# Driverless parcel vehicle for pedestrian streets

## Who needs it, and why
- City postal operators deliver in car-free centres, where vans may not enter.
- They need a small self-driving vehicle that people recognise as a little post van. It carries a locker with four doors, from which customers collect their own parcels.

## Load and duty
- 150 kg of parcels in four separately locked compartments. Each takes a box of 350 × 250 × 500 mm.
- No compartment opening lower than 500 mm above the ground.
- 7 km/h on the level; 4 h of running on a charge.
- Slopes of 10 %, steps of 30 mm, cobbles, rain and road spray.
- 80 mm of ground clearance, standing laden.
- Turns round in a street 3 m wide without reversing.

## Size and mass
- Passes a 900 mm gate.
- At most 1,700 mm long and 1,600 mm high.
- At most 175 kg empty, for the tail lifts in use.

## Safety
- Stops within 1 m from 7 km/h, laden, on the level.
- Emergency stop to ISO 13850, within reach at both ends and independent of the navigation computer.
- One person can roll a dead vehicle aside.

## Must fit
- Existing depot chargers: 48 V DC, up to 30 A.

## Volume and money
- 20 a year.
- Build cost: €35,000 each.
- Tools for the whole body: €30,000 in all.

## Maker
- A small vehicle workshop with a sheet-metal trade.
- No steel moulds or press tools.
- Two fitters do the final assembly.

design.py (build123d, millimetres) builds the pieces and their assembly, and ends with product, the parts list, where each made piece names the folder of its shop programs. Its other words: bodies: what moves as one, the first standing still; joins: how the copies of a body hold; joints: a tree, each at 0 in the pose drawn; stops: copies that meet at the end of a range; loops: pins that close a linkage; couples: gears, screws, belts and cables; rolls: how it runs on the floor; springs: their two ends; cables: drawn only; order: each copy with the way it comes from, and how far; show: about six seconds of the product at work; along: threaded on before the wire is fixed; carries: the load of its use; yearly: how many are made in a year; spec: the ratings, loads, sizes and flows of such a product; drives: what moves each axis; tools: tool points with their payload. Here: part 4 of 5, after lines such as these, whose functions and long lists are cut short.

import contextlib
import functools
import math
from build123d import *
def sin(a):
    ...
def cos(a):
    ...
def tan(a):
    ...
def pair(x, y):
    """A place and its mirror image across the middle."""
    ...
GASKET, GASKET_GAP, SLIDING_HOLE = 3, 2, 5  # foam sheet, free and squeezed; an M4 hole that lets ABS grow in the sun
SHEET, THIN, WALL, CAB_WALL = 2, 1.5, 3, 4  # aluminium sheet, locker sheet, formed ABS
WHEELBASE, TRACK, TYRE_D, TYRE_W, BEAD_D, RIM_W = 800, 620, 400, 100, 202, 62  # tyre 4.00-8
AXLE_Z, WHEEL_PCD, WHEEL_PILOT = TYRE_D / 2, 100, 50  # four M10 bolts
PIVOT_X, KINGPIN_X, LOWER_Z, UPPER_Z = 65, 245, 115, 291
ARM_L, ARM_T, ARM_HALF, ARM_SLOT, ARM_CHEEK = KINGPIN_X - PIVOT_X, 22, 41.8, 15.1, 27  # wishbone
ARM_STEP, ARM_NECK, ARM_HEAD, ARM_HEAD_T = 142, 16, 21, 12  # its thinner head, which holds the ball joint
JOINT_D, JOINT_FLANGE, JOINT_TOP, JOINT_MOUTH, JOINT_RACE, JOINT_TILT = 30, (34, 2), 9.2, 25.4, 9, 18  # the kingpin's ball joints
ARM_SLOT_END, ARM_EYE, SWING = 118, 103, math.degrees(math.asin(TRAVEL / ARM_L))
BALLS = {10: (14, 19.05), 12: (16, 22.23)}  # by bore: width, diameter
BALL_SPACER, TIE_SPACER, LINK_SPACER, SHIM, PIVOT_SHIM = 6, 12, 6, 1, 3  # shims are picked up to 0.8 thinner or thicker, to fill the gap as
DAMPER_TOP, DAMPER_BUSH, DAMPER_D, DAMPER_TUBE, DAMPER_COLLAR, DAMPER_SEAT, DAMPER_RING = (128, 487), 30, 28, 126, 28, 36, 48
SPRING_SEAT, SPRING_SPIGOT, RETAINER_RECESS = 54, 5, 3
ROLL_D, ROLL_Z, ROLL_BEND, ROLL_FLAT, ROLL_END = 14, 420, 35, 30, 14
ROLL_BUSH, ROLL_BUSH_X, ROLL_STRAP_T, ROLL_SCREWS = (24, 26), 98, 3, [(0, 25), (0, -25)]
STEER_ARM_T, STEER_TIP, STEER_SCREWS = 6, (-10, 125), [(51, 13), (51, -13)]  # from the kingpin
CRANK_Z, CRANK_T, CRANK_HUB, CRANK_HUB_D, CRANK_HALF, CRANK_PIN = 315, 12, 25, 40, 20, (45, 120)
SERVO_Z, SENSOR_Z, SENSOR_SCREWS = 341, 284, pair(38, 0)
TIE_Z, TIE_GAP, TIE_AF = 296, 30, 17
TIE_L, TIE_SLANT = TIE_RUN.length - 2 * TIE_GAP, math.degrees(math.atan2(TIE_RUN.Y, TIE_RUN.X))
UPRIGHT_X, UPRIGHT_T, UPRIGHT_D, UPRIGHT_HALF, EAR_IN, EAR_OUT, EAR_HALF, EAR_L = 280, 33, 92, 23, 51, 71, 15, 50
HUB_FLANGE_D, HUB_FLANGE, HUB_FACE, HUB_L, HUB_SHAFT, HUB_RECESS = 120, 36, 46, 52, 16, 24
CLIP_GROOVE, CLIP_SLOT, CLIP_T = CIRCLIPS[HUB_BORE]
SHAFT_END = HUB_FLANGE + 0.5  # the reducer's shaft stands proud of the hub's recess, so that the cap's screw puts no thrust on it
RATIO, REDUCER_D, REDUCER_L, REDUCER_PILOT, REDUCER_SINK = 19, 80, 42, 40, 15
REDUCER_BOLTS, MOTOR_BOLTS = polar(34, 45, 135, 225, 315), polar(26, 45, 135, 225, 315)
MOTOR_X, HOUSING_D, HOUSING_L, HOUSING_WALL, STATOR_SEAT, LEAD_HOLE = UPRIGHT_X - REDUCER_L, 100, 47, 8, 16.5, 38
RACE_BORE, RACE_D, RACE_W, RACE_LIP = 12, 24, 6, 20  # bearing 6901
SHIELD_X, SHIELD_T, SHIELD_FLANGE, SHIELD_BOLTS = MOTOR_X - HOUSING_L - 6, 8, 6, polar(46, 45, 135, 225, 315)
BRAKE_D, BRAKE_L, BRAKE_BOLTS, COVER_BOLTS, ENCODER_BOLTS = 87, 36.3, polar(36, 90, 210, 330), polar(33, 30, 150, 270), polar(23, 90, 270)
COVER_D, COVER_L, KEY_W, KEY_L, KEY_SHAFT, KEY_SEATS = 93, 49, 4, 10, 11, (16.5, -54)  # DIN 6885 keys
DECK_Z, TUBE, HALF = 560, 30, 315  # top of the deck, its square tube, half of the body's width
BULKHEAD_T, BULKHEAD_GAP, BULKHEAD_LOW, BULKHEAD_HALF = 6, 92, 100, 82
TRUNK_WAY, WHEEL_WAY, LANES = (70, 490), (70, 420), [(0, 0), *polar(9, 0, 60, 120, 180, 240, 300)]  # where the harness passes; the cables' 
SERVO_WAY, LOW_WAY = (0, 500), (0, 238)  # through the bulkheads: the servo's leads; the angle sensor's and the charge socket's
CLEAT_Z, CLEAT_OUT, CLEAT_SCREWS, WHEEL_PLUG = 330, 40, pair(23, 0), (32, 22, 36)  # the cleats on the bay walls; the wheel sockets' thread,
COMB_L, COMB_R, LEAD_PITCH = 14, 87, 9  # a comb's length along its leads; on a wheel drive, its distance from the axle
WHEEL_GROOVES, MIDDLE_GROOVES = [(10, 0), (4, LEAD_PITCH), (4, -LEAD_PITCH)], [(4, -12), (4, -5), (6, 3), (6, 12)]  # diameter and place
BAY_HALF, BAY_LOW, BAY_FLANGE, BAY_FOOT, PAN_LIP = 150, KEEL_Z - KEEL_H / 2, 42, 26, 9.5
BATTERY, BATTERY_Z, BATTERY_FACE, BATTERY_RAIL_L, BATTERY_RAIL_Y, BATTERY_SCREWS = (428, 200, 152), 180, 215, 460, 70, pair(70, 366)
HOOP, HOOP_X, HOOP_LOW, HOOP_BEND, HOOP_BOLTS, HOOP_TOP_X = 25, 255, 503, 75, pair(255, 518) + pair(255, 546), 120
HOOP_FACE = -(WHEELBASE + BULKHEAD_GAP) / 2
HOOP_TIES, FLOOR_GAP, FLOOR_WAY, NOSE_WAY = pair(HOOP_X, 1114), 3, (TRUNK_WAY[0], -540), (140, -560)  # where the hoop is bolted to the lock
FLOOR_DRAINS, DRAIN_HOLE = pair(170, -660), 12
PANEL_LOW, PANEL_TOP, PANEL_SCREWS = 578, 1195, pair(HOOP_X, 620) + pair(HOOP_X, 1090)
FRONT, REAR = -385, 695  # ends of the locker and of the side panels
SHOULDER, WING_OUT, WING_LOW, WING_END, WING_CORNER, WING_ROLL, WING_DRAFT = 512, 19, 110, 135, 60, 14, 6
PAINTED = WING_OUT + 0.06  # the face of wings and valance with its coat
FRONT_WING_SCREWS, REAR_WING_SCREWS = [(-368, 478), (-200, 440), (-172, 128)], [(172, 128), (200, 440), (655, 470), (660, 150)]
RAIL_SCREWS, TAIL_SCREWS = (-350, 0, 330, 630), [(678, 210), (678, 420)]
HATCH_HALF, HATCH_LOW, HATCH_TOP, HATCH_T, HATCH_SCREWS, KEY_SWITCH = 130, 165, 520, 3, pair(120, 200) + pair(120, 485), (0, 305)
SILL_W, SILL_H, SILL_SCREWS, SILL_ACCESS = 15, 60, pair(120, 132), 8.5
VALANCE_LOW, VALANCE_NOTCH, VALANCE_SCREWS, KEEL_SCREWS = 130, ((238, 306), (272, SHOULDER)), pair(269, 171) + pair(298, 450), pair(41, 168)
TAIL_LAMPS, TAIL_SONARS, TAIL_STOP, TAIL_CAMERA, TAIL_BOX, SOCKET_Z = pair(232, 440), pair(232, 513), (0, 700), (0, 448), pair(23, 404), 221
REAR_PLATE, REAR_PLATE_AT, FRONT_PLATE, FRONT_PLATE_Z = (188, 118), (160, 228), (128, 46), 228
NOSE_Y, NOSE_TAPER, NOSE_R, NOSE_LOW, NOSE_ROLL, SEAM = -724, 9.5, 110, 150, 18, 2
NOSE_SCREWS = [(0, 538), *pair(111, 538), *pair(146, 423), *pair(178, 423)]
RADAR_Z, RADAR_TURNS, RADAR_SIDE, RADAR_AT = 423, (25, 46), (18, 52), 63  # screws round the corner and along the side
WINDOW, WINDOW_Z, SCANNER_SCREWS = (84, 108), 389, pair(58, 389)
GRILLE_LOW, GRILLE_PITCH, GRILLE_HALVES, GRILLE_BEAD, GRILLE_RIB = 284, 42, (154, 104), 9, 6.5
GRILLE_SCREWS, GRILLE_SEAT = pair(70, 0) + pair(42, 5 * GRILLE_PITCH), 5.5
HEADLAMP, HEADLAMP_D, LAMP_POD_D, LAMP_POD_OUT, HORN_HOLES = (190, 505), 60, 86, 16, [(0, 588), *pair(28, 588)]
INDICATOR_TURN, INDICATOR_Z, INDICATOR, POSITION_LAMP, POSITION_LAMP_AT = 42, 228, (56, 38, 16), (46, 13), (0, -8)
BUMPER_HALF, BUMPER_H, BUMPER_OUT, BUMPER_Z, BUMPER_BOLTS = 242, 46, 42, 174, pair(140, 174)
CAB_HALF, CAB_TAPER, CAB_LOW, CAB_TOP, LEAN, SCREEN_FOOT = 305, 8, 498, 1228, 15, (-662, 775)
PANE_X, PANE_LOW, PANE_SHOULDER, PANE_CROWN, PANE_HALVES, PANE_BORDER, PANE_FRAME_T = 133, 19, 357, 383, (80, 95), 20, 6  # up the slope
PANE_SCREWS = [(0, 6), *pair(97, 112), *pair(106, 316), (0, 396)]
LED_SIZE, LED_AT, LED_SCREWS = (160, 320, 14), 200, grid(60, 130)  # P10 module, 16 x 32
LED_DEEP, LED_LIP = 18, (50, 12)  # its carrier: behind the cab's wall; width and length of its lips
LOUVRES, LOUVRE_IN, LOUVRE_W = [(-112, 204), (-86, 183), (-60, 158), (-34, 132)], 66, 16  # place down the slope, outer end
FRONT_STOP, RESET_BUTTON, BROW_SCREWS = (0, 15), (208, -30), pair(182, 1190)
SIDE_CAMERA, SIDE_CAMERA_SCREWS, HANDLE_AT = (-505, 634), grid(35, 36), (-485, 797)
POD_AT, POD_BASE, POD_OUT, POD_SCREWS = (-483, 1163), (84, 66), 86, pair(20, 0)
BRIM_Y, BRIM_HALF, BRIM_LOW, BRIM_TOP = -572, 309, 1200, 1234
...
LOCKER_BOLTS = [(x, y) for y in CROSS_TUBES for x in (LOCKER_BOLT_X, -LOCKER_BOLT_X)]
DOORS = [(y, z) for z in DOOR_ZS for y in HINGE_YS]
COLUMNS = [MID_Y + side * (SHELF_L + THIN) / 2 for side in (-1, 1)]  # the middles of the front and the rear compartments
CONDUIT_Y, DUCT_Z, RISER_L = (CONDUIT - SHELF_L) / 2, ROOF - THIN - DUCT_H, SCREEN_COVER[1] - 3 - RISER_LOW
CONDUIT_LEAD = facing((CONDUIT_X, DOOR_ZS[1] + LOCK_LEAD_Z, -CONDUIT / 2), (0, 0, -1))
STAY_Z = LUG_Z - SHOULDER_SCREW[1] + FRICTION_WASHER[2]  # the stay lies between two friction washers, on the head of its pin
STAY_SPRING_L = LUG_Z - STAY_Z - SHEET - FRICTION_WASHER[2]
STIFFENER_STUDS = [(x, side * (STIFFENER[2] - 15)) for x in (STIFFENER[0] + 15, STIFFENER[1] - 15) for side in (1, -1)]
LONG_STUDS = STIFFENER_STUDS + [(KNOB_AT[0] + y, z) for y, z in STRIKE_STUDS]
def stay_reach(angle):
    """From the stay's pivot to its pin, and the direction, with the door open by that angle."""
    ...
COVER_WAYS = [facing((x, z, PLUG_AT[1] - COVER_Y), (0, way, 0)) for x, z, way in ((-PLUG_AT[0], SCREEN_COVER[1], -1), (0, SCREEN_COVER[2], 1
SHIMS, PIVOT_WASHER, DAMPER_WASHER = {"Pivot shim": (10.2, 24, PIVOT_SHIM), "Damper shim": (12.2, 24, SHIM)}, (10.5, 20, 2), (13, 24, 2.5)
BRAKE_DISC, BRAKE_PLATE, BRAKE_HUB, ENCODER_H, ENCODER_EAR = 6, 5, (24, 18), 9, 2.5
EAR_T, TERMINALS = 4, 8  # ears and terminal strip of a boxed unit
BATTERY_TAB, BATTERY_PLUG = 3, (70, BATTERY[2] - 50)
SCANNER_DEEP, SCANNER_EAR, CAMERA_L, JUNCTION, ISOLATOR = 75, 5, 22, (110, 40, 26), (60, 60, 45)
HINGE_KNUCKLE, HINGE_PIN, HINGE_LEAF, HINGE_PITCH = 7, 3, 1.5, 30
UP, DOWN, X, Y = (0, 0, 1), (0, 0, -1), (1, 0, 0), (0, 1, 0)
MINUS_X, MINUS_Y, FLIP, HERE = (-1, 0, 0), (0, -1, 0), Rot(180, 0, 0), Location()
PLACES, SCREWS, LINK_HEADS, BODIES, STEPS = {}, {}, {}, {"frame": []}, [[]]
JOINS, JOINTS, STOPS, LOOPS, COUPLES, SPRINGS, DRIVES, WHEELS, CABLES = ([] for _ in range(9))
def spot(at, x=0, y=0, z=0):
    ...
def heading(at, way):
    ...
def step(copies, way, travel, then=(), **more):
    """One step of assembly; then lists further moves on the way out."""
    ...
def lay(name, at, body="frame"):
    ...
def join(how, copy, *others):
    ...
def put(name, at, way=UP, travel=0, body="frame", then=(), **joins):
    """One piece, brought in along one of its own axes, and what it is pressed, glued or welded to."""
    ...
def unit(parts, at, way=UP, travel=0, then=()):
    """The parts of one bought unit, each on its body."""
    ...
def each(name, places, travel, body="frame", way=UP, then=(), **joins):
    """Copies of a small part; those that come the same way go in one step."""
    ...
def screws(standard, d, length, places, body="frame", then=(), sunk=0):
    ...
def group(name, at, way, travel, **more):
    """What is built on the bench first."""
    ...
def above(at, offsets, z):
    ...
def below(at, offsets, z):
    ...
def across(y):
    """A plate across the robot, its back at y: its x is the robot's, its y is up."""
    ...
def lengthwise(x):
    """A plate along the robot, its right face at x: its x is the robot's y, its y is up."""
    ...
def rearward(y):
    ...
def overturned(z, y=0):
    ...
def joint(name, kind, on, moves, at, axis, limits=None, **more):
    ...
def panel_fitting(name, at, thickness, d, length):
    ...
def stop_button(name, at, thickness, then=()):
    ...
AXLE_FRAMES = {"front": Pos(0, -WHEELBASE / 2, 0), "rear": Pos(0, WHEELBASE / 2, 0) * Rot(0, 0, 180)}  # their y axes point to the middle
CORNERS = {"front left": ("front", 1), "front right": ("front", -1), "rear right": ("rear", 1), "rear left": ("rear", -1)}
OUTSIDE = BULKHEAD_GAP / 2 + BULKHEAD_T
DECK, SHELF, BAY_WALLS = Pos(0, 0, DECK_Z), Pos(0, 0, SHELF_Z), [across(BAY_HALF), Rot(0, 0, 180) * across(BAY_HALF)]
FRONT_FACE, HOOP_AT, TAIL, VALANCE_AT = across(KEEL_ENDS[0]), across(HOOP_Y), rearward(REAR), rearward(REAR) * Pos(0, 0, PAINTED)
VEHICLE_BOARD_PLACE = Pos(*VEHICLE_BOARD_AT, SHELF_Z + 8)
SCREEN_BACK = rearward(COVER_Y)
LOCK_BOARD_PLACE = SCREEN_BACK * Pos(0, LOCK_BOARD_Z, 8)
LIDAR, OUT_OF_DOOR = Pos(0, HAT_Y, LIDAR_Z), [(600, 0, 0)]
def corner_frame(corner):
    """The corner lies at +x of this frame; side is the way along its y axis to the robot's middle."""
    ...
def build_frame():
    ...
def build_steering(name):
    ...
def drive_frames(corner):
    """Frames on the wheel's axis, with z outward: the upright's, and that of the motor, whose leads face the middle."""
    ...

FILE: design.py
def build_wheel_drive(corner):
    (at, side), (seat, motor) = corner_frame(corner), drive_frames(corner)
    still, wheel, spin = f"{corner} upright", f"{corner} wheel", f"{corner} rotor"
    reducer, shaft_at, shield_at = motor * Pos(0, 0, REDUCER_L), motor * Pos(0, 0, -HOUSING_WALL), motor * Pos(0, 0, SHIELD_X - MOTOR_X)
    stack, brake = motor * Pos(0, 0, -STATOR_SEAT) * FLIP, shield_at * Rot(0, 180, 0)
    upright = put("Upright", seat, body=still)
    outer, inner = unit({"Hub bearing outer": still, "Hub bearing inner": wheel}, seat * Pos(0, 0, GROOVE_Z), DOWN, 80)
    join("press", outer, upright)
    put("Shaft seal", seat * Pos(0, 0, UPRIGHT_T) * FLIP, DOWN, 10, still, press=upright)
    put("Hub", reducer, UP, 40, wheel, press=inner)
    put("Circlip", reducer * Pos(0, 0, GROOVE_Z - CLIP_T), DOWN, 20, wheel)
    gears = unit({"Reducer case": still, "Reducer input": spin, "Reducer output": wheel}, reducer, DOWN, 90)
    screws("ISO4762", 6, 30, above(seat, REDUCER_BOLTS, UPRIGHT_T - REDUCER_SINK), still)
    housing = put("Motor housing", motor, DOWN, 20, still)
    screws("ISO4762", 5, 16, below(motor, MOTOR_BOLTS, -HOUSING_WALL), still)
    stator, _ = unit({"Stator": still, "Stator windings": still}, stack, UP, 45)
    join("glue", stator, housing)
    put("Motor lead bush", motor * MOTOR_LEAD, UP, 12, still, press=housing)
    put("Wave washer", shaft_at * Pos(0, 0, RACE_W), DOWN, 60, still)
    with group(spin, motor, DOWN, 80):
        shaft = put("Rotor shaft", shaft_at, body=spin)
        rotor = put("Rotor", stack, DOWN, 50, spin, glue=shaft)
        for z, way in ((0, UP), (-SHAFT_SPAN - RACE_W, DOWN)):
            join("press", unit({"Motor bearing outer": still, "Motor bearing inner": spin}, shaft_at * Pos(0, 0, z), way, 60)[1], shaft)
        each("Key", [shaft_at * facing((0, KEY_FLOOR, z), Y, UP) for z in KEY_SEATS], 6, spin, press=shaft)
    shield = put("End shield", shield_at, DOWN, 60, still)
    screws("ISO4762", 3, 10, below(shield_at, SHIELD_BOLTS, SHIELD_SINK[1]), still)
    put("Cover gasket", brake, UP, 50, still, glue=shield)
    unit({"Brake body": still, "Brake plate": still, "Brake disc": spin}, brake, UP, 50)
    screws("ISO4762", 4, 45, above(brake, BRAKE_BOLTS, BRAKE_L), still)
    join("glue", unit({"Encoder": still, "Encoder disc": spin}, brake * Pos(0, 0, BRAKE_L), UP, 15)[1], shaft)
    screws("ISO4762", 3, 8, above(brake, ENCODER_BOLTS, BRAKE_L + ENCODER_EAR), still)
    each("Lead bush", [brake * at for at in COVER_LEADS], 8, still, press=put("Brake cover", brake, UP, 55, still))
    screws("ISO7380", 4, 20, above(brake, COVER_BOLTS, COVER_L), still)
    top = at * Pos(KINGPIN_X, 0, AXLE_Z + EAR_OUT)
    put("Steering arm", top if side > 0 else top * Pos(0, 0, STEER_ARM_T) * FLIP, (0, 0, side), 10, still)
    screws("ISO4762", 8, 20, above(top, STEER_SCREWS, STEER_ARM_T), still)
    joint(wheel, "hinge", still, wheel, seat, UP)
    joint(spin, "hinge", still, spin, seat, UP)
    COUPLES.append({"follows": spin, "drive": wheel, "ratio": RATIO, "between": gears[1:], "unit": True})
    DRIVES.append({"joint": wheel, "by": [stator, rotor], "rated": 25, "peak": 80, "speed": 900, "brake": True})  # 11 km/h at most; 7 is its setting among people


def rod_ends(rod, *ends):
    """Screws a rod end into each end of a rod; ends: its place, and the body that its ball is bolted to."""
    for at, body in ends:
        put("Jam nut M10", at * facing((-TIE_GAP, 0, 0), X), UP, 10, rod)
        unit({"Tie rod end": rod, "Tie rod ball": body}, at, X, 30)


def build_corner(corner):
    (at, side), axle = corner_frame(corner), CORNERS[corner][0]
    still, rod, tube_body, piston = (f"{corner} {part}" for part in ("upright", "tie rod", "damper", "damper rod"))
    inward, ball, half = (0, side, 0), BALLS[12][0] / 2, BALLS[10][0] / 2

    def faces(point, distance):
        """The places on either side of a point, the inner one first."""
        return [point * facing((0, way * distance, 0), (0, way, 0), X) for way in (side, -side)]

    def through(point, d, length, distance, body="frame"):
        head, nut = faces(point, distance)
        screws("ISO4762", d, length, [head], body)
        put(f"Lock nut M{d}", nut, UP, 25, body)

    for level, z in (("lower", LOWER_Z), ("upper", UPPER_Z)):
        body, pivot = f"{corner} {level} arm", at * Pos(PIVOT_X, 0, z)
        with group(body, at, X, 60):
            arm = put("Wishbone", pivot, body=body)
            each("Bush", faces(pivot, ARM_HALF), 14, body, press=arm)
            put("Pivot sleeve", pivot * across(SLEEVE_L / 2), UP, 95)
            join("press", unit({"Ball joint": body, "Ball joint ball": still}, pivot * Pos(ARM_L, 0, 0), DOWN, 25)[0], arm)
            put("Joint circlip", pivot * Pos(ARM_L, 0, ARM_HEAD_T / 2), UP, 10, body)
        each("Pivot shim", faces(pivot, SLEEVE_L / 2), 40, way=X)
        each("Pivot washer", faces(pivot, OUTSIDE), 10)
        through(pivot, 10, 130, OUTSIDE + PIVOT_WASHER[2])
        joint(f"{corner} suspension" if level == "lower" else body, "hinge", "frame", body, pivot, MINUS_Y, [-SWING, SWING])
    put("Ball spacer", at * Pos(KINGPIN_X, 0, AXLE_Z - EAR_OUT) * FLIP, DOWN, 20, still)
    with group(f"{corner} drive", at, X, 140):
        build_wheel_drive(corner)
    put("Ball spacer", at * Pos(KINGPIN_X, 0, UPPER_Z - ball - BALL_SPACER), Y, 30, still)
    screws("ISO4762", 12, 40, below(at, [(KINGPIN_X, 0)], LOWER_Z - ball), still)
    screws("ISO4762", 12, 45, above(at, [(KINGPIN_X, 0)], UPPER_Z + ball), still)
    joint(f"{corner} kingpin", "ball", f"{corner} lower arm", still, at * Pos(KINGPIN_X, 0, LOWER_Z), UP, {"tilt": [-JOINT_TILT, JOINT_TILT], "lean": [-JOINT_TILT, JOINT_TILT], "turn": [-47, 47]})
    LOOPS.append({"between": [f"{corner} upper arm", still], "type": "ball", "at": spot(at, KINGPIN_X, 0, UPPER_Z), "axis": list(UP)})

    eye = at * Pos(PIVOT_X + ARM_EYE, 0, UPPER_Z)
    damper, top = eye * Rot(0, math.degrees(math.atan2(DAMPER_TOP[0] - PIVOT_X - ARM_EYE, DAMPER_TOP[1] - UPPER_Z)), 0), at * Pos(DAMPER_TOP[0], 0, DAMPER_TOP[1])
    with group(tube_body, damper, UP, 290):
        parts = [lay("Damper tube", damper, tube_body), lay("Damper rod", damper, piston)]
        sleeves = (("Damper top sleeve", top, "frame"), ("Damper sleeve", eye, f"{corner} upper arm"))
        step(parts + [lay(name, place * across(DAMPER_BUSH / 2), body) for name, place, body in sleeves], UP, 0)
        spring = put("Coil spring" if axle == "front" else "Rear coil spring", damper * Pos(0, 0, DAMPER_SEAT), DOWN, 170)
        put("Spring retainer", damper * Pos(0, 0, DAMPER_COLLAR), UP, RETAINER_RECESS + 0.2, piston, then=[heading(damper, (60, 0, 0))])  # a compressor holds the spring 10 shorter
    each("Damper spacer", faces(top, DAMPER_BUSH / 2), 40, way=X)
    each("Damper shim", faces(top, DAMPER_SPAN / 2), 40, way=X)
    each("Damper washer", faces(top, OUTSIDE), 10)
    through(top, 12, 130, OUTSIDE + DAMPER_WASHER[2])
    joint(tube_body, "hinge", "frame", tube_body, top, Y, [-3, 3])
    joint(piston, "slide", tube_body, piston, damper, UP, [-DROOP, BUMP])
    LOOPS.append({"between": [piston, f"{corner} upper arm"], "at": spot(eye), "axis": heading(at, Y)})
    STOPS.extend({"joint": f"{corner} suspension", "at": end, "between": parts} for end in (SWING, -SWING))
    SPRINGS.append({"copy": spring, "from": [piston, spot(damper, z=DAMPER_SEAT)], "to": [tube_body, spot(damper, z=DAMPER_L - DAMPER_RING)]})

    link, tip = f"{corner} drop link", f"{corner} roll bar"
    foot, head = eye * facing((0, -side * LINK_Y, 0), inward, DOWN), at * facing((LINK_X, -side * LINK_Y, ROLL_Z), X, UP)
    with group(link, at, X, 30):
        put("Drop link", foot * facing((-TIE_GAP - LINK_L / 2, 0, 0), X, Y), body=link)
        rod_ends(link, (foot, f"{corner} upper arm"), (head, tip))
    put("Link spacer", foot * Pos(0, 0, half + LINK_SPACER) * FLIP, X, 25, f"{corner} upper arm")
    through(eye * Pos(0, -side * (LINK_SPACER / 2 + half), 0), 10, 90, ARM_CHEEK + LINK_SPACER / 2 + half, f"{corner} upper arm")
    joint(link, "ball", f"{corner} upper arm", link, foot, UP, {"tilt": [-13, 13], "lean": [-13, 13], "turn": [-20, 20]})
    LOOPS.append({"between": [link, tip], "type": "ball", "at": spot(head), "axis": list(X)})
    LINK_HEADS[corner] = head

    crank = f"{axle} bellcrank"
    outer, inner = (at * Pos(x, side * y, TIE_Z) * Rot(0, 0, side * TIE_SLANT) for x, y in ((KINGPIN_X + STEER_TIP[0], STEER_TIP[1]), CRANK_PIN))
    with group(rod, at, inward, 50):
        put("Tie rod", inner * facing((TIE_GAP + TIE_L / 2, 0, 0), X, Y), body=rod)
        rod_ends(rod, (outer, still), (inner * Rot(0, 0, 180), crank))
    for end, body, length, grip in ((outer, still, 45, STEER_ARM_T), (inner * FLIP, crank, 55, CRANK_T)):
        put("Tie rod spacer", end * Pos(0, 0, -half - TIE_SPACER), (0, side if end is outer else -side, 0), 30, body)
        screws("ISO4762", 10, length, [end * Pos(0, 0, half)], body, then=[] if end is outer else [[60 * v for v in heading(at, inward)]])
        put("Lock nut M10", end * Pos(0, 0, -half - TIE_SPACER - grip) * FLIP, UP, 20, body)
    joint(rod, "ball", still, rod, outer, UP, {"tilt": [-13, 13], "lean": [-13, 13], "turn": [-65, 65]})
    LOOPS.append({"between": [rod, crank], "type": "ball", "at": spot(inner), "axis": list(UP)})


def build_roll_bar(name):
    axle, half = AXLE_FRAMES[name], BALLS[10][0] / 2
    face, axis = axle * rearward(OUTSIDE), axle * Pos(0, ROLL_Y, ROLL_Z)
    with group(f"{name} roll bar", axle, Y, 110):
        bar = put("Roll bar", axis)
        each("Roll bar bush", above(face, ROLL_BUSHES, ROLL_Y - OUTSIDE) + below(face, ROLL_BUSHES, ROLL_Y - OUTSIDE), 15, clamp=bar)
        each("Roll bar strap", above(face, ROLL_BUSHES, 0), 35)
    screws("ISO4762", 8, 20, above(face, ROLL_BOLTS, ROLL_STRAP_T))
    each("Lock nut M8", below(face, ROLL_BOLTS, -BULKHEAD_T), 14)
    for corner in (f"{name} left", f"{name} right"):
        head, tip = LINK_HEADS[corner], f"{corner} roll bar"
        put("Link spacer", head * Pos(0, 0, half + LINK_SPACER) * FLIP, X, 30, tip)
        screws("ISO4762", 10, 40, [head * Pos(0, 0, half + LINK_SPACER + ROLL_TIP[0])], tip)
        put("Lock nut M10", head * Pos(0, 0, -half) * FLIP, UP, 16, tip, then=[heading(axle, (0, -50, 0)), heading(head, (0, 0, 250))])
        joint(tip, "hinge", "frame", tip, axis, X, [-14, 14])
    SPRINGS.append({"copy": bar, **{end: [f"{name} {side} roll bar", spot(LINK_HEADS[f"{name} {side}"], z=ROLL_X - LINK_X)] for end, side in (("from", "left"), ("to", "right"))}})


def build_wheel(corner):
    seat, body = drive_frames(corner)[1] * Pos(0, 0, REDUCER_L), f"{corner} wheel"
    tyre, *_ = unit({"Tyre": body, "Inner tube": body, "Rim": body}, seat * Pos(0, 0, TRACK / 2 - UPRIGHT_X), UP, 110)
    each("Wheel washer", above(seat, WHEEL_BOLTS, HUB_FACE + 4), 10, body)
    screws("ISO4017", 10, 16, above(seat, WHEEL_BOLTS, HUB_FACE + 6), body)
    put("Hub cap", seat * Pos(0, 0, SHAFT_END), UP, 40, body)
    screws("ISO4762", 5, 20, [seat * Pos(0, 0, SHAFT_END + 6)], body)
    WHEELS.append([body, tyre])


def mount_units(units, panel):
    for name, (_, places) in units.items():
        each(name, above(panel, places, SHEET), 220)
    screws("ISO7380", 4, 8, above(panel, ears(units), SHEET + EAR_T))


def build_lower_body(walls, rails):
    mount_units(SHELF_UNITS, SHELF)
    for at in BAY_WALLS:
        each("Grommet", above(at, pair(*TRUNK_WAY), SHEET), 8)
        for socket in below(at, pair(*WHEEL_WAY), 0):
            panel_fitting("Wheel plug", socket, SHEET, *WHEEL_PLUG[:2])
        each("Lead cleat", below(at, CLEATS, 0), 20)
        each("Middle cleat", below(at, [MIDDLE_CLEAT], 0), 20, then=[(0, 0, 120), heading(at, (0, 0, -55)), (0, 0, 150)])
        screws("ISO7380", 4, 8, below(at, CLEAT_NUTS, -4))
    put("Vehicle board", VEHICLE_BOARD_PLACE, UP, 220)
    screws("ISO7380", 3, 6, above(VEHICLE_BOARD_PLACE, board_holes(VEHICLE_BOARD), BOARD_T))
    put("Battery", Pos(BATTERY_FACE, 0, BATTERY_Z), X, 540)
    screws("ISO4762", 4, 10, [facing((BATTERY_FACE + BATTERY_TAB, y, z), X) for y, z in BATTERY_SCREWS])
    with group("tail", HERE, Y, 90):
        panel = put("Tail panel", across(REAR))
        each("Clinch nut", [facing((side * (HALF - 2 * SHEET), y, z), (-side, 0, 0)) for y, z in TAIL_SCREWS for side in (1, -1)], 4, press=panel)
        each("Standoff", above(TAIL, VALANCE_SCREWS, -SHEET), 20, way=DOWN, press=panel)
        for name, places, d, length in (("Camera", [TAIL_CAMERA], 22, CAMERA_L), ("Tail lamp", TAIL_LAMPS, 22, 18), ("Sonar", TAIL_SONARS, 16, 20)):
            for at in above(TAIL, places, 0):
                panel_fitting(name, at, SHEET, d, length)
        each("Lamp hood", above(across(REAR), TAIL_LAMPS, SHEET), 25)
        each("Camera hood", below(TAIL, [TAIL_CAMERA], -SHEET), 25)
        screws("TAPPING", 4.2, 16, above(TAIL, HOOD_SCREWS, 0))
        put("Junction box", across(REAR - SHEET) * Pos(0, TAIL_BOX[0][1], 0), UP, 20)
        screws("ISO7380", 4, 8, above(TAIL, TAIL_BOX, 0))
    for side, skin in ((1, lengthwise(HALF)), (-1, facing((-HALF, 0, 0), MINUS_X, MINUS_Y))):
        def on(places, z):
            return [skin * Pos(side * y, height, z) for y, height in places]

        with group(f"side panel {side}", skin, UP, 60):
            panel = put("Side panel", lengthwise(side * (HALF - SHEET / 2) - SHEET / 2), glue=[*walls, rails[side < 0]])  # screwed, on a bead of sealant
            each("Standoff", on(FRONT_WING_SCREWS + REAR_WING_SCREWS, -SHEET), 20, way=DOWN, press=panel)
        screws("ISO7380", 5, 12, on([(y, DECK_Z - TUBE / 2) for y in RAIL_SCREWS], 0))
        screws("ISO7380", 4, 8, on(TAIL_SCREWS, 0))
        for wing in ("Front wing", "Rear wing") if side > 0 else ("Right front wing", "Right rear wing"):
            put(wing, skin, UP, 30)
        screws("ISO7380", 4, 10, on(FRONT_WING_SCREWS + REAR_WING_SCREWS, PAINTED))
        with group(f"hatch {side}", skin, UP, 60):
            hatch = put("Hatch", skin * Pos(0, 0, GASKET_GAP))
            put("Hatch gasket", skin * Pos(0, 0, GASKET_GAP - GASKET), DOWN, 10, glue=hatch)
            each("Hatch spacer", on(HATCH_SCREWS, 0), 10, way=DOWN)
            if side > 0:
                panel_fitting("Key switch", skin * Pos(*KEY_SWITCH, HATCH_OUT), HATCH_T, 22, 40)
            else:
                put("Isolator", skin * Pos(*KEY_SWITCH, GASKET_GAP), DOWN, 30)
                put("Panel nut M22", skin * Pos(*KEY_SWITCH, HATCH_OUT), UP, 25)
        screws("ISO7380", 4, 12, on(HATCH_SCREWS, HATCH_OUT))
        put("Sill", skin * facing((0, SILL_SCREWS[0][1], SILL_W / 2), X, Y), Y, 30)
        screws("ISO7380", 4, 10, on(SILL_SCREWS, SHEET), sunk=SILL_W)
    each("Valance spacer", above(TAIL, KEEL_SCREWS, 0), 20)
    with group("valance", HERE, Y, 70):
        valance = put("Valance", TAIL)
        socket = VALANCE_AT * Pos(0, SOCKET_Z, 0)
        unit({"Charge socket": "frame", "Socket cap": "frame"}, socket, UP, 55)
        put("Panel nut M50", TAIL * Pos(0, SOCKET_Z, WING_OUT - WALL) * FLIP, UP, 50)
        put("Rear number plate", VALANCE_AT * Pos(-REAR_PLATE_AT[0], REAR_PLATE_AT[1], 0), UP, 10, glue=valance)
    screws("ISO7380", 4, 10, above(VALANCE_AT, VALANCE_SCREWS, 0))
    each("Valance washer", above(TAIL, KEEL_SCREWS, SPIGOT_TOP), 10)
    screws("ISO7380", 6, 30, above(TAIL, KEEL_SCREWS, SPIGOT_TOP + 1.6))

def build_cab():
    put("Scanner", rearward(KEEL_ENDS[0]) * Pos(0, WINDOW_Z, 0), UP, 30)
    screws("ISO7380", 4, 10, above(rearward(KEEL_ENDS[0]), SCANNER_SCREWS, SCANNER_EAR))
    with group("hoop", HERE, UP, 80):
        hoop = put("Hoop", HOOP_AT)
        floor = put("Cab floor", DECK, DOWN, 70, weld=hoop)
        each("Rivet nut M5", [HOOP_AT * seat for seat in HOOP_SEATS + HOOP_TOP_SEATS], 15, crimp=hoop)
        each("Rivet nut M8", [HOOP_AT * seat for seat in HOOP_FOOT_SEATS + HOOP_TIE_SEATS], 20, crimp=hoop)
        each("Grommet", above(DECK, FLOOR_GROMMETS, SHEET), 8)
        each("Drain valve", above(DECK, FLOOR_DRAINS, SHEET), 16)
        put("Floor seal", DECK, MINUS_Y, 330, glue=floor)
    screws("ISO4762", 8, 20, above(HOOP_AT, HOOP_BOLTS, HOOP / 2 + BULKHEAD_T))
    for x, z in HOOP_TIES:
        put("Hoop spacer", across(FRONT) * Pos(x, z, 0), MINUS_X if x > 0 else X, 40, then=[(0, -400, 0)])
    for at in above(rearward(FRONT + SHEET), HOOP_TIES, 0):
        put("Hoop washer", at, UP, 150, then=OUT_OF_DOOR)
        screws("ISO7380", 8, 50, [at * Pos(0, 0, 2)], then=[(0, 100, 0), *OUT_OF_DOOR])
    with group("cab panel", CAB_PANEL, UP, 40):
        panel = put("Cab panel", CAB_PANEL)
        each("Clinch nut", below(CAB_PANEL, ears(CAB_UNITS), 0) + [at * Pos(0, 0, -CAB_WALL - SHEET) * FLIP for at in CAB_SIDE_HOLES[0][1] + BROW_HOLES], 4, press=panel)
        mount_units(CAB_UNITS, CAB_PANEL)
    screws("ISO7380", 5, 12, above(CAB_PANEL, PANEL_SCREWS, SHEET))
    with group("cab", HERE, MINUS_Y, 3, then=[(0, 0, 75), (0, -360, 0)]):
        cab = put("Cab", HERE)
        for at in PANES:
            back = at * Pos(0, 0, -CAB_WALL - SHEET)
            with group(f"window ring {spot(at)[0]:+.0f}", at, DOWN, 40):
                ring = put("Window ring", back, glue=cab)
                each("Pane standoff", above(back, PANE_SCREWS, 0), 10, way=DOWN, press=ring)
                each("Clinch nut", below(back, LIP_SCREWS, 0), 4, press=ring)
            put("Pane gasket", at, UP, 10, glue=cab)
        for trim in ("Centre rib", "Emblem"):
            put(trim, WINDSCREEN, UP, 15, glue=cab)
        for number, (v, end) in enumerate(LOUVRES, 1):
            each(f"Louvre {'ABCD'[number - 1]}", around(WINDSCREEN, pair((LOUVRE_IN + end) / 2, v)), 15, glue=cab)
        each("Mock handle", HANDLES, 15, glue=cab)
        stop_button("front stop", WINDSCREEN * Pos(*FRONT_STOP, 0), CAB_WALL)
        panel_fitting("Reset button", WINDSCREEN * Pos(*RESET_BUTTON, 0), CAB_WALL, 16, 26)
        for side in (1, -1):
            panel_fitting("Camera", on_cab(side, *SIDE_CAMERA), CAB_WALL, 22, CAMERA_L)
    screws("ISO7380", 4, 10, CAB_SIDE_HOLES[0][1] + BROW_HOLES)
    for side in (1, -1):
        at = on_cab(side, *POD_AT)
        pod = put("Camera pod", at, UP, 20)
        screws("TAPPING", 4.2, 16, below(at, POD_SCREWS, -CAB_WALL - SHEET))
        put("Pod camera", at * POD_LENS, UP, 30, glue=pod)


def build_nose():
    with group("nose", HERE, MINUS_Y, 360):
        nose = put("Nose", HERE)
        put("Grille", on_front(0, GRILLE_LOW), UP, 15)
        screws("ISO7380", 3, 16, above(on_front(0, GRILLE_LOW), GRILLE_SCREWS, GRILLE_SEAT))
        each("Lock nut M3", below(on_front(0, GRILLE_LOW), GRILLE_SCREWS, -WALL), 10)
        put("Front number plate", on_front(0, FRONT_PLATE_Z), UP, 10, glue=nose)
        for side in (1, -1):
            at, strap = on_front(side * HEADLAMP[0], HEADLAMP[1]) * Rot(0, 0, 90 - 90 * side), Rot(0, 90 - 90 * side, 0) * Pos(*NOSE_BEND, side * RADAR_Z)
            put("Headlamp", at * Pos(0, 0, 2), UP, 25, glue=put("Lamp pod", at, UP, 30, glue=nose))
            join("glue", unit({"Indicator": "frame", "Position lamp": "frame"}, on_nose(side, INDICATOR_TURN, INDICATOR_Z), UP, 15)[0], nose)
            put("Indicator bezel", on_nose(side, INDICATOR_TURN, INDICATOR_Z), UP, 30, glue=nose)
            holder = put("Radar strap", strap, (-sin(RADAR_AT), cos(RADAR_AT), 0), 40)
            screws("TAPPING", 4.8, 13, radar_screws(side))
            put("Radar", on_nose(side, RADAR_AT, RADAR_Z) * Pos(0, 0, -WALL - STRAP_T - 2) * FLIP, UP, 20, glue=holder)
    screws("ISO7380", 5, 10, [on_front(*at) for at in NOSE_SCREWS])
    at = on_front(0, BUMPER_Z)
    with group("bumper", at, UP, 30):
        carrier = put("Bumper carrier", at)
        put("Contact strip", at * Pos(0, 0, CARRIER[2]), UP, 10, glue=carrier)
        put("Bumper", at, UP, 20, glue=carrier)
    screws("ISO4762", 6, 16, below(FRONT_FACE, BUMPER_BOLTS, 0))


def build_roof():
    with group("brim", HERE, UP, 33, then=[(0, -220, 0)]):
        brim = put("Brim", overturned(BRIM_TOP))
        brackets = [put("Hat bracket", Pos(x, HAT_Y + SHEET, BRIM_TOP), UP, 10, weld=brim) for x, _ in HAT_SCREWS]
        for (x, z), bracket in zip(HAT_SCREWS, brackets):
            put("Clinch nut", facing((x, HAT_Y + 2 * SHEET, z), Y), UP, 4, press=bracket)
        put("Stereo camera", Pos(0, STEREO_Y, BRIM_TOP - SHEET), DOWN, 40)
        screws("ISO7380", 3, 6, above(HERE, STEREO_SCREWS, BRIM_TOP))
        put("Grommet", LIDAR * Pos(*LIDAR_LEAD, BRIM_TOP - LIDAR_Z), UP, 8)
    each("Roof post", above(HERE, ROOF_SCREWS, BRIM_TOP), 15)
    with group("hat", HERE, UP, 90):
        put("Hat", overturned(HAT_TOP))
        pedestal = put("Pedestal", LIDAR, UP, 80)
        each("Insert", above(LIDAR, POSTS, 0), 6, press=pedestal)
        unit({"Lidar base": "frame", "Lidar window": "frame"}, LIDAR, UP, 20)
        screws("ISO4762", 5, 16, below(LIDAR, LIDAR_SCREWS, HAT_TOP - SHEET - LIDAR_Z))
        each("Post", above(LIDAR, POSTS, 0), 10)
        put("Lidar cap", LIDAR * Pos(0, 0, POST_L), UP, 10)
        screws("ISO4762", 4, 10, above(LIDAR, POSTS, POST_L + 4))
    screws("ISO7380", 5, 12, above(HERE, ROOF_SCREWS, HAT_TOP))
    screws("ISO7380", 4, 8, above(across(HAT_Y), HAT_SCREWS, 0))


def close_windows():
    """The leads of cab, pods, nose and roof are plugged in through the two open windows, and each unit on the cab panel passes through one."""
    for at in PANES:
        back = at * Pos(0, 0, -CAB_WALL - LED_DEEP)
        with group(f"display {spot(at)[0]:+.0f}", at, UP, 50):
            put("Display carrier", back)
            put("Display module", back * Pos(0, LED_AT, SHEET), UP, 30)
            screws("ISO7380", 3, 6, below(back * Pos(0, LED_AT, 0), LED_SCREWS, 0))
        each("Display screw", above(back, LIP_SCREWS, LED_DEEP + SHEET), 12)
        with group(f"pane {spot(at)[0]:+.0f}", at, UP, 40):
            frame = put("Pane frame", at * Pos(0, 0, GASKET_GAP))
            put("Pane", at * Pos(0, 0, GASKET_GAP + WALL), DOWN, 10, glue=frame)  # an elastic bead round its edge, which lets it grow
        screws("ISO7380", 4, 12, above(at, PANE_SCREWS, GASKET_GAP + PANE_FRAME_T))  # with thread sealant


def build_door(number, y, z):
    """Builds a door on the bench and offers it up; gives its stay, and the place of the stay's pin."""
    (door_body, stay_body, bolt_body, key_body), at = (f"{part} {number}" for part in ("door", "stay", "lock", "key")), Pos(0, y, z)
    face, skin, axis, latch = at * facing((HALF, 0, 0), MINUS_X, Y), at * lengthwise(HALF), at * Pos(HINGE_X, 0, 0), at * Pos(0, KNOB_AT[0], 0)
    pivot, pin = axis * Pos(*STAY_PIVOT, STAY_Z) * Rot(0, 0, stay_reach(0)[1]), axis * Pos(*STAY_PIN, LUG_Z)
    with group(door_body, HERE, X, 80, aside={f"Lock bolt-{number}": [0, 0, BOLT_LIFT]}):
        door = put("Door", face, body=door_body)
        for length, places in ((6, LEAF_STUDS), (8, LONG_STUDS)):
            each(f"Clinch stud M4x{length}", below(skin, places, 0), 10, door_body, DOWN, press=door)
        unit({"Hinge frame leaf": "frame", "Hinge door leaf": door_body}, axis, MINUS_X, 20)
        each("Jam nut M4", below(skin, LEAF_STUDS, -SHEET - HINGE_LEAF), 2.5, door_body, then=[(0, -40, 0)])
        put("Door stiffener", face * Pos(0, 0, SHEET), UP, 15, door_body, glue=door)
        strike = put("Strike", latch * facing((HALF - SHEET, 0, 0), MINUS_X, MINUS_Y), UP, 15, door_body)
        nuts = below(skin, STIFFENER_STUDS, -2 * SHEET) + below(skin * Pos(KNOB_AT[0], 0, 0), STRIKE_STUDS, -SHEET - STRIKE_T)
        each("Jam nut M4", nuts, 10, door_body)
        put("Knob", latch * facing((HALF, 0, KNOB_AT[1]), X), UP, 10, door_body)
        screws("ISO7380", 4, 12, [latch * facing((HALF - SHEET - STRIKE_T, 0, KNOB_AT[1]), MINUS_X)], door_body)
        unit({"Key cylinder": door_body, "Key core": key_body}, skin * Pos(*KEY_AT, 0), UP, 35)
        each("Panel nut M22", below(skin, [KEY_AT], -SHEET), 30, door_body)
        put("Door seal", face * Pos(0, 0, SHEET), UP, 45, door_body, glue=door)
        put("Stay washer", pivot * Pos(0, 0, -1), (0, -1, 0), 30, door_body)
        stay = put("Door stay", pivot, (0, -1, 0), 30, stay_body)
        screws("ISO7380", 5, 12, [pivot * Pos(0, 0, SHEET + 0.2)], door_body)
        put("Lock nut M5", pivot * Pos(0, 0, -1 - SHEET) * FLIP, UP, 20, door_body)  # left 0.2 slack, so that the stay turns
    unlatched = {bolt_body: BOLT_LIFT}
    joint(door_body, "hinge", "frame", door_body, axis, UP, [0, DOOR_OPEN], after=unlatched, holds_by=[strike, f"Lock bolt-{number}"])
    joint(stay_body, "hinge", door_body, stay_body, pivot, UP, [stay_reach(DOOR_OPEN)[1] - stay_reach(0)[1] - DOOR_OPEN, 0], after=unlatched)
    joint(key_body, "hinge", door_body, key_body, skin * Pos(*KEY_AT, 0), UP, after=unlatched)
    LOOPS.append({"between": [stay_body, "frame"], "type": "slot", "at": spot(pin), "axis": list(UP), "along": heading(pivot, X)})
    return stay, pin * FLIP


def hang_doors():
    """The hinges' screws and the stays' pins go in with the doors swung open"""
    stays = [build_door(number, y, z) for number, (y, z) in enumerate(DOORS, 1)]
    screws("ISO7380", 4, 6, above(lengthwise(FRAME_X + HINGE_LEAF), [(y + u, z + v) for y, z in DOORS for u, v in HINGE_SCREWS], 0))
    for number, (stay, pin) in enumerate(stays, 1):
        put("Friction washer", pin * Pos(0, 0, STAY_SPRING_L), MINUS_X, 30)
        put("Stay spring", pin, MINUS_X, 30)
        put("Friction washer", pin * Pos(0, 0, LUG_Z - STAY_Z), UP, 10)
        STOPS.append({"joint": f"door {number}", "at": DOOR_OPEN, "between": [stay, put("Stay pin", pin, UP, 40)]})


def build_locker(bed):
    shell = put("Locker shell", lengthwise(-HALF), glue=bed)  # bolted, on a bead of sealant round the battery bay
    divider = put("Divider", across(MID_Y + THIN / 2), UP, 560, weld=shell)
    shelves, ducts, conduits = [], [], []
    for name, y, end in zip(("Locker shelf", "Rear shelf"), COLUMNS, (-1, 1)):
        shelves.append(put(name, overturned(MID_Z, y), (0, end, 0), 560, weld=[shell, divider]))
        ducts.append(put("Roof duct", Pos(0, y, DUCT_Z), (0, end, 0), 560, weld=shell))
        conduits.append(put("Latch conduit", across(y + CONDUIT_Y), (0, 0, -end), 560, weld=[shelves[-1], ducts[-1]]))
    put("Riser", Pos(*PLUG_AT, RISER_LOW + RISER_L / 2), DOWN, 420, weld=[shell, shelves[1]])
    frame = put("Door frame", lengthwise(FRAME_X - SHEET), MINUS_X, 1100, weld=[shell, divider, *shelves])
    front = put("Locker front", across(FRONT + SHEET), UP, 20, weld=[shell, frame, shelves[0]])
    back = put("Locker back", across(REAR), DOWN, 20, weld=[shell, frame, shelves[1]])
    each("Stay lug", [Pos(HINGE_X + STAY_PIN[0], y + STAY_PIN[1], z + LUG_Z) for y, z in DOORS], 20, way=DOWN, then=OUT_OF_DOOR, weld=frame)
    each("Clinch nut", below(lengthwise(FRAME_X - SHEET), [(y + u, z + v) for y, z in DOORS for u, v in HINGE_SCREWS], 0), 4, press=frame)
    each("Thin grommet", above(PLACES["Divider"][0], [DUCT_WAY], THIN), 8)
    for y, shelf, conduit in zip(COLUMNS, shelves, conduits):
        put("Lead bush", Pos(CONDUIT_X, y + CONDUIT_Y, MID_Z - THIN) * FLIP, UP, 25, press=shelf)
        put("Lead bush", across(y + CONDUIT_Y) * CONDUIT_LEAD, UP, 100, press=conduit)
    put("Aerial coupler", across(FRONT) * Pos(*DUCT_WAY, 0), UP, 10, press=front)
    put("Cab seal", across(FRONT), UP, 20, glue=front)
    for name, y, middle in zip(("Aerial", "Satellite antenna"), (AERIAL_Y, GNSS_Y), COLUMNS):
        put(name, Pos(0, y, ROOF), UP, 20)
        put("Panel nut M16", Pos(0, y, ROOF - THIN) * FLIP, UP, 90, then=OUT_OF_DOOR)
        put("Hole plug", Pos(0, middle + GNSS_Y - COLUMNS[1], DUCT_Z) * FLIP, UP, 60, then=OUT_OF_DOOR)
    put("Locker plug", Pos(*PLUG_AT, RISER_LOW) * FLIP, UP, 20)
    put("Lead bush", Pos(*STOP_LEAD, DECK_Z) * FLIP, UP, 25, press=shell)
    each("Clinch stud M4x6", below(TAIL, STOP_STUDS, 0), 10, way=DOWN, press=back)
    stop_button("rear stop", TAIL * Pos(*TAIL_STOP, 0), SHEET, then=[(0, -40, 0), *OUT_OF_DOOR])
    put("Stop guard", rearward(REAR - SHEET - STOP_GUARD[3]), DOWN, 70, then=[(0, 0, 60), *OUT_OF_DOOR])
    each("Jam nut M4", below(TAIL, STOP_STUDS, -SHEET - THIN), 10, then=[(0, -70, 0), *OUT_OF_DOOR])
    put("Screen gasket", TAIL * Pos(0, SCREEN_Z, 0), UP, 10, glue=back)
    unit({"Screen": "frame", "Screen glass": "frame"}, TAIL * Pos(0, SCREEN_Z, GASKET_GAP), UP, 50)
    with group("screen cover", HERE, MINUS_Y, 150, then=[(0, 0, -5.5), *OUT_OF_DOOR]):
        cover = put("Screen cover", SCREEN_BACK)
        each("Board standoff", above(SCREEN_BACK, board_holes(LOCK_BOARD, (0, LOCK_BOARD_Z)), 0), 10, way=DOWN, press=cover)
        each("Thin grommet", [SCREEN_BACK * at for at in COVER_WAYS], 8)
        put("Lock board", LOCK_BOARD_PLACE, UP, 40)
        screws("ISO7380", 3, 6, above(LOCK_BOARD_PLACE, board_holes(LOCK_BOARD), BOARD_T))
    screws("ISO7380", 4, 8, below(SCREEN_BACK * Pos(0, SCREEN_Z, 0), VESA, 0), then=[(0, -100, 0), *OUT_OF_DOOR])
    for number, (y, z) in enumerate(DOORS, 1):
        name, at = f"lock {number}", Pos(BOLT_X, y + KNOB_AT[0], z)
        parts = unit({"Lock body": "frame", "Lock bolt": name}, at, MINUS_X, 30, then=[(0, 120, 0), *OUT_OF_DOOR])
        screws("ISO7380", 4, 8, above(lengthwise(FRAME_X) * Pos(y, z, 0), LOCK_SCREWS, 0))
        joint(name, "slide", "frame", name, at, UP, [0, BOLT_LIFT])
        STOPS.extend({"joint": name, "at": end, "between": parts} for end in (0, BOLT_LIFT))
        DRIVES.append({"joint": name, "by": parts, "rated": 40, "peak": 60, "speed": 20})


def build():
    walls, rails = build_frame()
    for name in AXLE_FRAMES:
        build_steering(name)
    for corner in CORNERS:
        build_corner(corner)
    for name in AXLE_FRAMES:
        build_roll_bar(name)
    build_lower_body(walls, rails)
    with group("locker", HERE, UP, 800):
        build_locker(walls + rails)
    for x, y in LOCKER_BOLTS:
        way_out = [(0, 0, 80), (0, min(HINGE_YS, key=lambda hinge: abs(hinge - DOOR_L / 2 - y)) - DOOR_L / 2 - y, 0), *OUT_OF_DOOR]
        put("Washer", Pos(x, y, DECK_Z + THIN), UP, 5, then=way_out)
        screws("ISO7380", 8, 20, [Pos(x, y, DECK_Z + THIN + 1.6)], then=way_out)
    build_cab()
    build_nose()
    build_roof()
    close_windows()
    hang_doors()
    for corner in CORNERS:
        build_wheel(corner)


build()


BEND, CAB_LANE = 3.3, -540  # bend radius in diameters; the plane in which the cab's cables run
LEAD_BOW = (108, 218, 186), (-0.92, 0.2, 0.33)  # the middle of a wheel's free leads, from its axle, and their direction there


def rounded_run(body, corners, radius):
    """The points of a cable, with their directions, along straight runs joined by bends. A fourth number is a corner's own radius."""
    radii, corners = [(*corner, radius)[3] for corner in corners], [Vector(*tuple(corner)[:3]) for corner in corners]
    ways = [(b - a).normalized() for a, b in zip(corners, corners[1:])]
    points = [(corners[0], ways[0])]
    for corner, r, before, after in zip(corners[1:], radii[1:], ways, ways[1:]):
        cut = r * tan(before.get_angle(after) / 2)
        points += [(corner - before * cut, before), (corner + after * cut, after)] if cut > 0.5 else []
    points.append((corners[-1], ways[-1]))
    return [[body, [round(v, 1) for v in point], [round(v, 3) for v in way]] for k, (point, way) in enumerate(points) if k == 0 or (point - points[k - 1][0]).length > 1]


def cable(d, corners, finish="black rubber", lead=()):
    """A cable on the frame; lead lists the first points of one that starts on a moving part."""
    CABLES.append({"d": d, "finish": finish, "through": [*lead, *rounded_run("frame", corners, BEND * d)]})


def rising(name, u, height, k=0):
    """From a terminal of a unit on the power shelf, a stud of the distributor or a plug of the vehicle board, straight up."""
    if name in VEHICLE_PLUGS:
        x, y, z = spot(VEHICLE_BOARD_PLACE, *VEHICLE_PLUGS[name], BOARD_T)
    elif name in BUS_ROWS:
        x, y, z = rising("Power distributor", BUS_PITCH * (u - 2.5), height)[0]
        y += BUS_PITCH * BUS_ROWS[name]
    else:
        size, places = SHELF_UNITS[name]
        x, y, z = spot(SHELF, places[k][0] + u, places[k][1], SHEET + size[2])
    return [(x, y, z), (x, y, height)]


def jumper(d, height, start, end, finish="black rubber"):
    cable(d, rising(*start[:2], height, *start[2:]) + rising(*end[:2], height, *end[2:])[::-1], finish)


def fuse(way):
    return "Fuse block", FUSE_WAYS[way]


def lane(way, side, k):
    """One of seven places in a grommet."""
    x, z = LANES[k]
    return side * way[0] + x, way[1] + z


def into_bay(x, z, end, target):
    """Through a bay wall, then down to a terminal."""
    (tx, ty, tz), _ = rising(*target[:2], z, *target[2:])
    return [(x, end * (BAY_HALF - 24), z), (tx, ty, z), (tx, ty, tz)]


def into_cab(way, side, k, z):
    """From that height up through a grommet in the cab's floor."""
    x, y = lane(way, side, k)
    return [(x, y, z), (x, y, DECK_Z + 40)]


def along_trunk(side, k, y):
    """From that place forward through the bulkheads, and up into the cab."""
    x, z = lane(TRUNK_WAY, side, k)
    return [(x, y, z), *into_cab(FLOOR_WAY, side, k, z)]


def forward(name, u, y=CAB_LANE):
    """From a terminal of a unit on the cab panel, straight forward."""
    size, places = CAB_UNITS[name]
    x, start, z = spot(CAB_PANEL, places[0][0] + u, places[0][1], SHEET + size[2])
    return [(x, start, z), (x, y, z)]


def to_cab(d, corners, name, u, y=CAB_LANE):
    cable(d, corners + forward(name, u, y)[::-1])


def wire_bay():
    plug = [(BATTERY_FACE + 28, BATTERY_PLUG[0] + y, BATTERY_Z + BATTERY_PLUG[1]) for y in (10, -10)]
    poles = [[(16 - HALF, y, KEY_SWITCH[1] + ISOLATOR[1] / 2), (16 - HALF, y, z)] for y, z in ((-16, 520), (16, 466))]
    cable(8, [plug[0], (*plug[0][:2], 430), *rising("Fuse holder", 20, 430)[::-1]], "red rubber")
    cable(8, rising("Fuse holder", -20, 520) + poles[0][::-1], "red rubber")
    cable(8, poles[1] + rising("live", 0, 466)[::-1], "red rubber")
    cable(8, [plug[1], (*plug[1][:2], 508), *rising("minus", 5, 508)[::-1]])
    jumper(8, 456, ("live", 5), ("Contactor", 16), "red rubber")
    jumper(8, 432, ("Contactor", -2), ("switched", 5), "red rubber")
    for k, (converter, drive) in enumerate((("Converter 24 V", "front drive"), ("Converter 12 V", "rear drive"))):
        jumper(8, 424, ("switched", 4 - k), ("Motor drive", -10, k), "red rubber")
        jumper(8, 412 + 24 * k, ("minus", 4 - k), ("Motor drive", 6, k))
        jumper(5, 398, (drive, 0), ("Motor drive", -24, k))
        jumper(6, 406, ("live", 1 + k), (converter, 40))
        jumper(8, 444 + 14 * k, (converter, -30), fuse(converter))
    jumper(5, 412, fuse("standby charger"), ("Standby battery", 25))
    for y, target, height in ((-5, ("Standby battery", 5), 500), (5, fuse("standby feed"), 484)):  # the isolator's second pole
        cable(5, [(28 - HALF, y, KEY_SWITCH[1] + ISOLATOR[1] / 2), (28 - HALF, y, height), *rising(*target, height)[::-1]], "red rubber")
    jumper(5, 472, fuse("board"), ("24 V", 0))
    jumper(5, 418, fuse("brakes"), ("Brake module", 12))
    jumper(4, 450, ("brakes", 0), ("Brake module", -2))
    jumper(4, 446, ("contactor", 0), ("Contactor", -18))
    back = HALF + HATCH_OUT - 40
    cable(4, [(back, *KEY_SWITCH), (back - 18, *KEY_SWITCH), (back - 18, KEY_SWITCH[0], 478), *rising("key", 0, 478)[::-1]])


def wire_wheels():
    """From the comb on its drive, at the axle's height, each wheel's leads bow inward and up to the cleat on the bay wall.

    The bow leaves them slack at full lock and droop, and keeps them above the frame's underside.
    """
    for number, (corner, (axle, side)) in enumerate(CORNERS.items()):
        at, motor, end = corner_frame(corner)[0], drive_frames(corner)[1], -1 if axle == "front" else 1
        hand, cover, drive = round(heading(at, X)[0]), SHIELD_X - MOTOR_X - LEADS_Z, int(end > 0)
        starts = [[(41, -LEAD_HOLE)], [(16, cover)], [(22, cover + LEADS_Z - BRAKE_L), (36, cover)]]  # motor with Hall sensors, encoder, brake
        targets = [("Motor drive", 60 * hand, drive), ("Motor drive", 48 * hand, drive), ("Brake module", 7 * number - 32, 0)]
        for (d, place), start, (name, u, copy) in zip(WHEEL_GROOVES, starts, targets):
            turn, lift = COMB_R - COMB_L / 2 - 14, side * place
            run = [spot(motor, r, place, z) for r, z in start + [(turn, cover), (turn, -LEAD_HOLE)] * bool(place) + [(COMB_R + COMB_L / 2, -LEAD_HOLE)]]
            x, y, z = hand * (WHEEL_WAY[0] + lift), end * (BAY_HALF + CLEAT_OUT), WHEEL_WAY[1]
            (bx, by, bz), (wx, wy, wz) = LEAD_BOW
            bow = ["frame", spot(at, bx + 0.4 * lift, side * by, bz + 0.9 * lift), heading(at, (wx, side * wy, wz))]
            cable(d, [(x, y, CLEAT_Z - COMB_L / 2), (x, y, z - math.sqrt((WHEEL_PLUG[2] / 2) ** 2 - place ** 2))], lead=[*rounded_run(f"{corner} upright", run, BEND * d), bow])
            back = BAY_HALF - WHEEL_PLUG[1]
            cable(d, [(x, end * back, z), *[(x, end * (back - 14), z)] * bool(place), *rising(name, u, z, copy)[::-1]])


def from_low_way(end, low, groove, side, k, target):
    """On from the bulkhead's low grommet, up through the middle cleat, and into the bay."""
    (x, z), (way, height), y, held = lane(LOW_WAY, 1, low), lane(TRUNK_WAY, side, k), end * (BAY_HALF + CLEAT_OUT), end * MIDDLE_GROOVES[groove][1]
    return [(x, end * (WHEELBASE / 2 - OUTSIDE - 20), z), (held, y, z), (held, y, CLEAT_Z + 20), (way, y, height), *into_bay(way, height, end, target)]


def wire_axles():
    for name, end in zip(AXLE_FRAMES, (-1, 1)):
        axle = end * WHEELBASE / 2
        for d, k, target in ((8, 0, ("switched", int(end > 0))), (4, 4, (f"{name} servo", 0))):
            (u, v), (x, z) = lane(SERVO_WAY, 1, k), lane(TRUNK_WAY, -1, k)
            cable(d, [(u, axle - end * 30, v), (u, axle - end * 110, v), (x, end * (BAY_HALF + 60), z), *into_bay(x, z, end, target)])
        x, z = lane(LOW_WAY, 1, 3)
        cable(4, [(x, axle - end * 12, SENSOR_Z - 22), (x, axle - end * 12, z), *from_low_way(end, 3, 0, -1, 6, (f"{name} angle", 0))])
    for low, groove, k, target in ((4, 1, 4, ("pilot", 0)), (5, 2, 5, ("minus", 2)), (6, 3, 0, ("live", 3))):  # the charge socket
        x, z = lane(LOW_WAY, 1, low)
        cable(MIDDLE_GROOVES[groove][0], [(x, REAR + WING_OUT - 50, z), *from_low_way(1, low, groove, 1, k, target)], "orange rubber")

def wire_tail():
    face, level = REAR - SHEET - JUNCTION[2], TAIL_BOX[0][1]

    def to_box(d, corners, x, dz=0, y=600):
        cable(d, corners + [(x, y, level + dz), (x, face, level + dz)])

    def from_bay(k, name, u):
        x, z = lane(TRUNK_WAY, 1, k)
        return rising(name, u, z) + [(x, BAY_HALF - 30, z), (x, 530, z)]

    to_box(5, from_bay(2, "tail", 0), 46, -12, 580)
    to_box(5, from_bay(3, *fuse("tail")), 30, -12, 580)
    to_cab(4, [(-38, face, level - 12), (-38, 580, level - 12), *along_trunk(-1, 5, 520)], "Safety controller", -7, -524)  # the sonars' two safety outputs
    to_cab(4, [(*STOP_LEAD, TAIL_STOP[1] - 19), (*STOP_LEAD, 499), (0, 600, 499), *along_trunk(1, 6, 510)], "Safety controller", -14, -524)  # the rear stop button, down through the locker's floor
    to_cab(4, [(0, REAR - CAMERA_L, TAIL_CAMERA[1]), (0, 630, TAIL_CAMERA[1]), *along_trunk(-1, 2, 540)], "Computer", -40)
    for places, length, x, y in ((TAIL_LAMPS, 18, 44, 640), (TAIL_SONARS, 20, 24, 620)):
        for u, z in places:
            to_box(4, [(u, REAR - length, z), (u, y, z)], math.copysign(x, u), 12, y)
    (x, y), plug = PLUG_AT, RISER_LOW - 34
    cable(5, from_bay(1, *fuse("locker")) + [(x + 3, y - 50, 470), (x + 3, y, 470), (x + 3, y, plug)])
    to_cab(5, [(x - 3, y, plug), (x - 3, y, TRUNK_WAY[1]), *along_trunk(-1, 3, 560)], "Ethernet switch", -42, -532)


def wire_cab():
    for d, k, start, end in ((5, 2, ("computer", 0), ("Computer", 98)), (5, 4, ("lamps", 0), ("Lamp module", 52)), (7, 0, ("safety", 0), ("Safety controller", -42, -524)),
                             (5, 1, fuse("computer"), ("Computer", 28)), (6, 5, fuse("lamps"), ("Lamp module", 10)), (5, 3, fuse("safety"), ("Safety controller", -28, -524))):
        to_cab(d, rising(*start, lane(TRUNK_WAY, 1, k)[1]) + along_trunk(1, k, 40 - BAY_HALF), *end)
    for side in (1, -1):
        x, z = side * HEADLAMP[0], HEADLAMP[1]
        to_cab(4, [(x, NOSE_Y - 2, z), (x, NOSE_Y + 14, z), (x, NOSE_Y + 14, CAB_LOW - 22), *into_cab(NOSE_WAY, side, 5, CAB_LOW - 22)], "Lamp module", side * 44, -560)
        at = on_nose(side, INDICATOR_TURN, INDICATOR_Z)
        x, y, _ = spot(at, z=-34)
        to_cab(4, [spot(at, z=-9), (x, y, INDICATOR_Z), (x, y, CAB_LOW - 30), *into_cab(NOSE_WAY, side, 6, CAB_LOW - 30)], "Lamp module", side * 36, -570)
        x, y, z = spot(on_nose(side, RADAR_AT, RADAR_Z), 0, 28, -WALL - STRAP_T - 10)
        to_cab(4, [(x, y, z), (x, y, CAB_LOW - 14), *into_cab(NOSE_WAY, side, 2, CAB_LOW - 14)], "Safety controller", side * 49, -530)
        at = on_cab(side, *SIDE_CAMERA)
        to_cab(4, [spot(at, z=-CAMERA_L), spot(at, z=-70), (side * 130, CAB_LANE, SIDE_CAMERA[1])], "Computer", side * 72)
        at = on_cab(side, *POD_AT)
        to_cab(4, [spot(at * POD_LENS, z=-CAMERA_L), spot(at * POD_LENS, z=-38), spot(at, z=16), spot(at, z=-40), (side * 235, -510, 1080), (side * 235, CAB_LANE, 800)], "Computer", side * 58)
        at = WINDSCREEN * Pos(side * PANE_X, LED_AT - 60, SHEET - CAB_WALL - LED_DEEP)
        to_cab(5, [spot(at), spot(at, z=-50)], "Display driver", 28 + 12 * side, -515)
    at = WINDSCREEN * Pos(*FRONT_STOP, 0)
    to_cab(4, [spot(at, z=-52), spot(at, z=-85)], "Safety controller", 0, -535)
    at = WINDSCREEN * Pos(*RESET_BUTTON, 0)
    to_cab(4, [spot(at, z=-26), spot(at, z=-90)], "Safety controller", 42, -535)
    to_cab(4, [(0, NOSE_Y - CARRIER[2], BUMPER_Z), (0, -600, BUMPER_Z), (0, -600, 520), *into_cab(NOSE_WAY, 1, 4, 520)], "Safety controller", 14, -535)
    for d, x, k, z, end in ((5, 12, 3, 505, ("Ethernet switch", -28, -552)), (7, 24, 0, 495, ("Safety controller", 28, -535))):  # the scanner's data; its supply, safety outputs and field selection
        to_cab(d, [(x, KEEL_ENDS[0] + SCANNER_DEEP, WINDOW_Z), (x, -590, WINDOW_Z), (x, -590, z), *into_cab(NOSE_WAY, 1, k, z)], *end)
    to_cab(4, [(35, HOOP_FACE - 16, 960), (60, HOOP_FACE - 16, 960), (60, -510, 930)], "Lamp module", -18, -510)
    to_cab(5, [spot(LIDAR, *LIDAR_LEAD), (*spot(LIDAR, *LIDAR_LEAD)[:2], 1120), (60, -515, 1060)], "Ethernet switch", -14, -515)
    to_cab(5, forward("Computer", 40), "Ethernet switch", 0)
    to_cab(5, forward("Router", 36, -530), "Ethernet switch", 14, -530)
    to_cab(5, forward("Display driver", -10, -508), "Ethernet switch", 28, -508)
    to_cab(4, forward("Lamp module", -52, -505), "Router", 20, -505)
    to_cab(5, forward("Lamp module", -28, -512), "Display driver", -36, -512)
    to_cab(4, forward("Router", 6, -548), "Ethernet switch", 42, -548)
    at = CAB_HOLES[-1][1][0]
    to_cab(4, [(0, STEREO_Y + STEREO[1] / 2, spot(at)[2] + 1), spot(at, z=-30), (-60, -505, 1100), (-60, CAB_LANE, 800)], "Computer", -20)
    for k, u in ((1, -14), (4, -30)):  # the antennas' pigtails
        x, y, _ = spot(LIDAR, LANES[k][0], LIDAR_LEAD[1])
        to_cab(3, [(x / 3, FRONT - 16, DUCT_WAY[1]), (x, y, DUCT_WAY[1]), (x, y, 1140), (x - 60, -522, 1080)], "Router", u, -522)
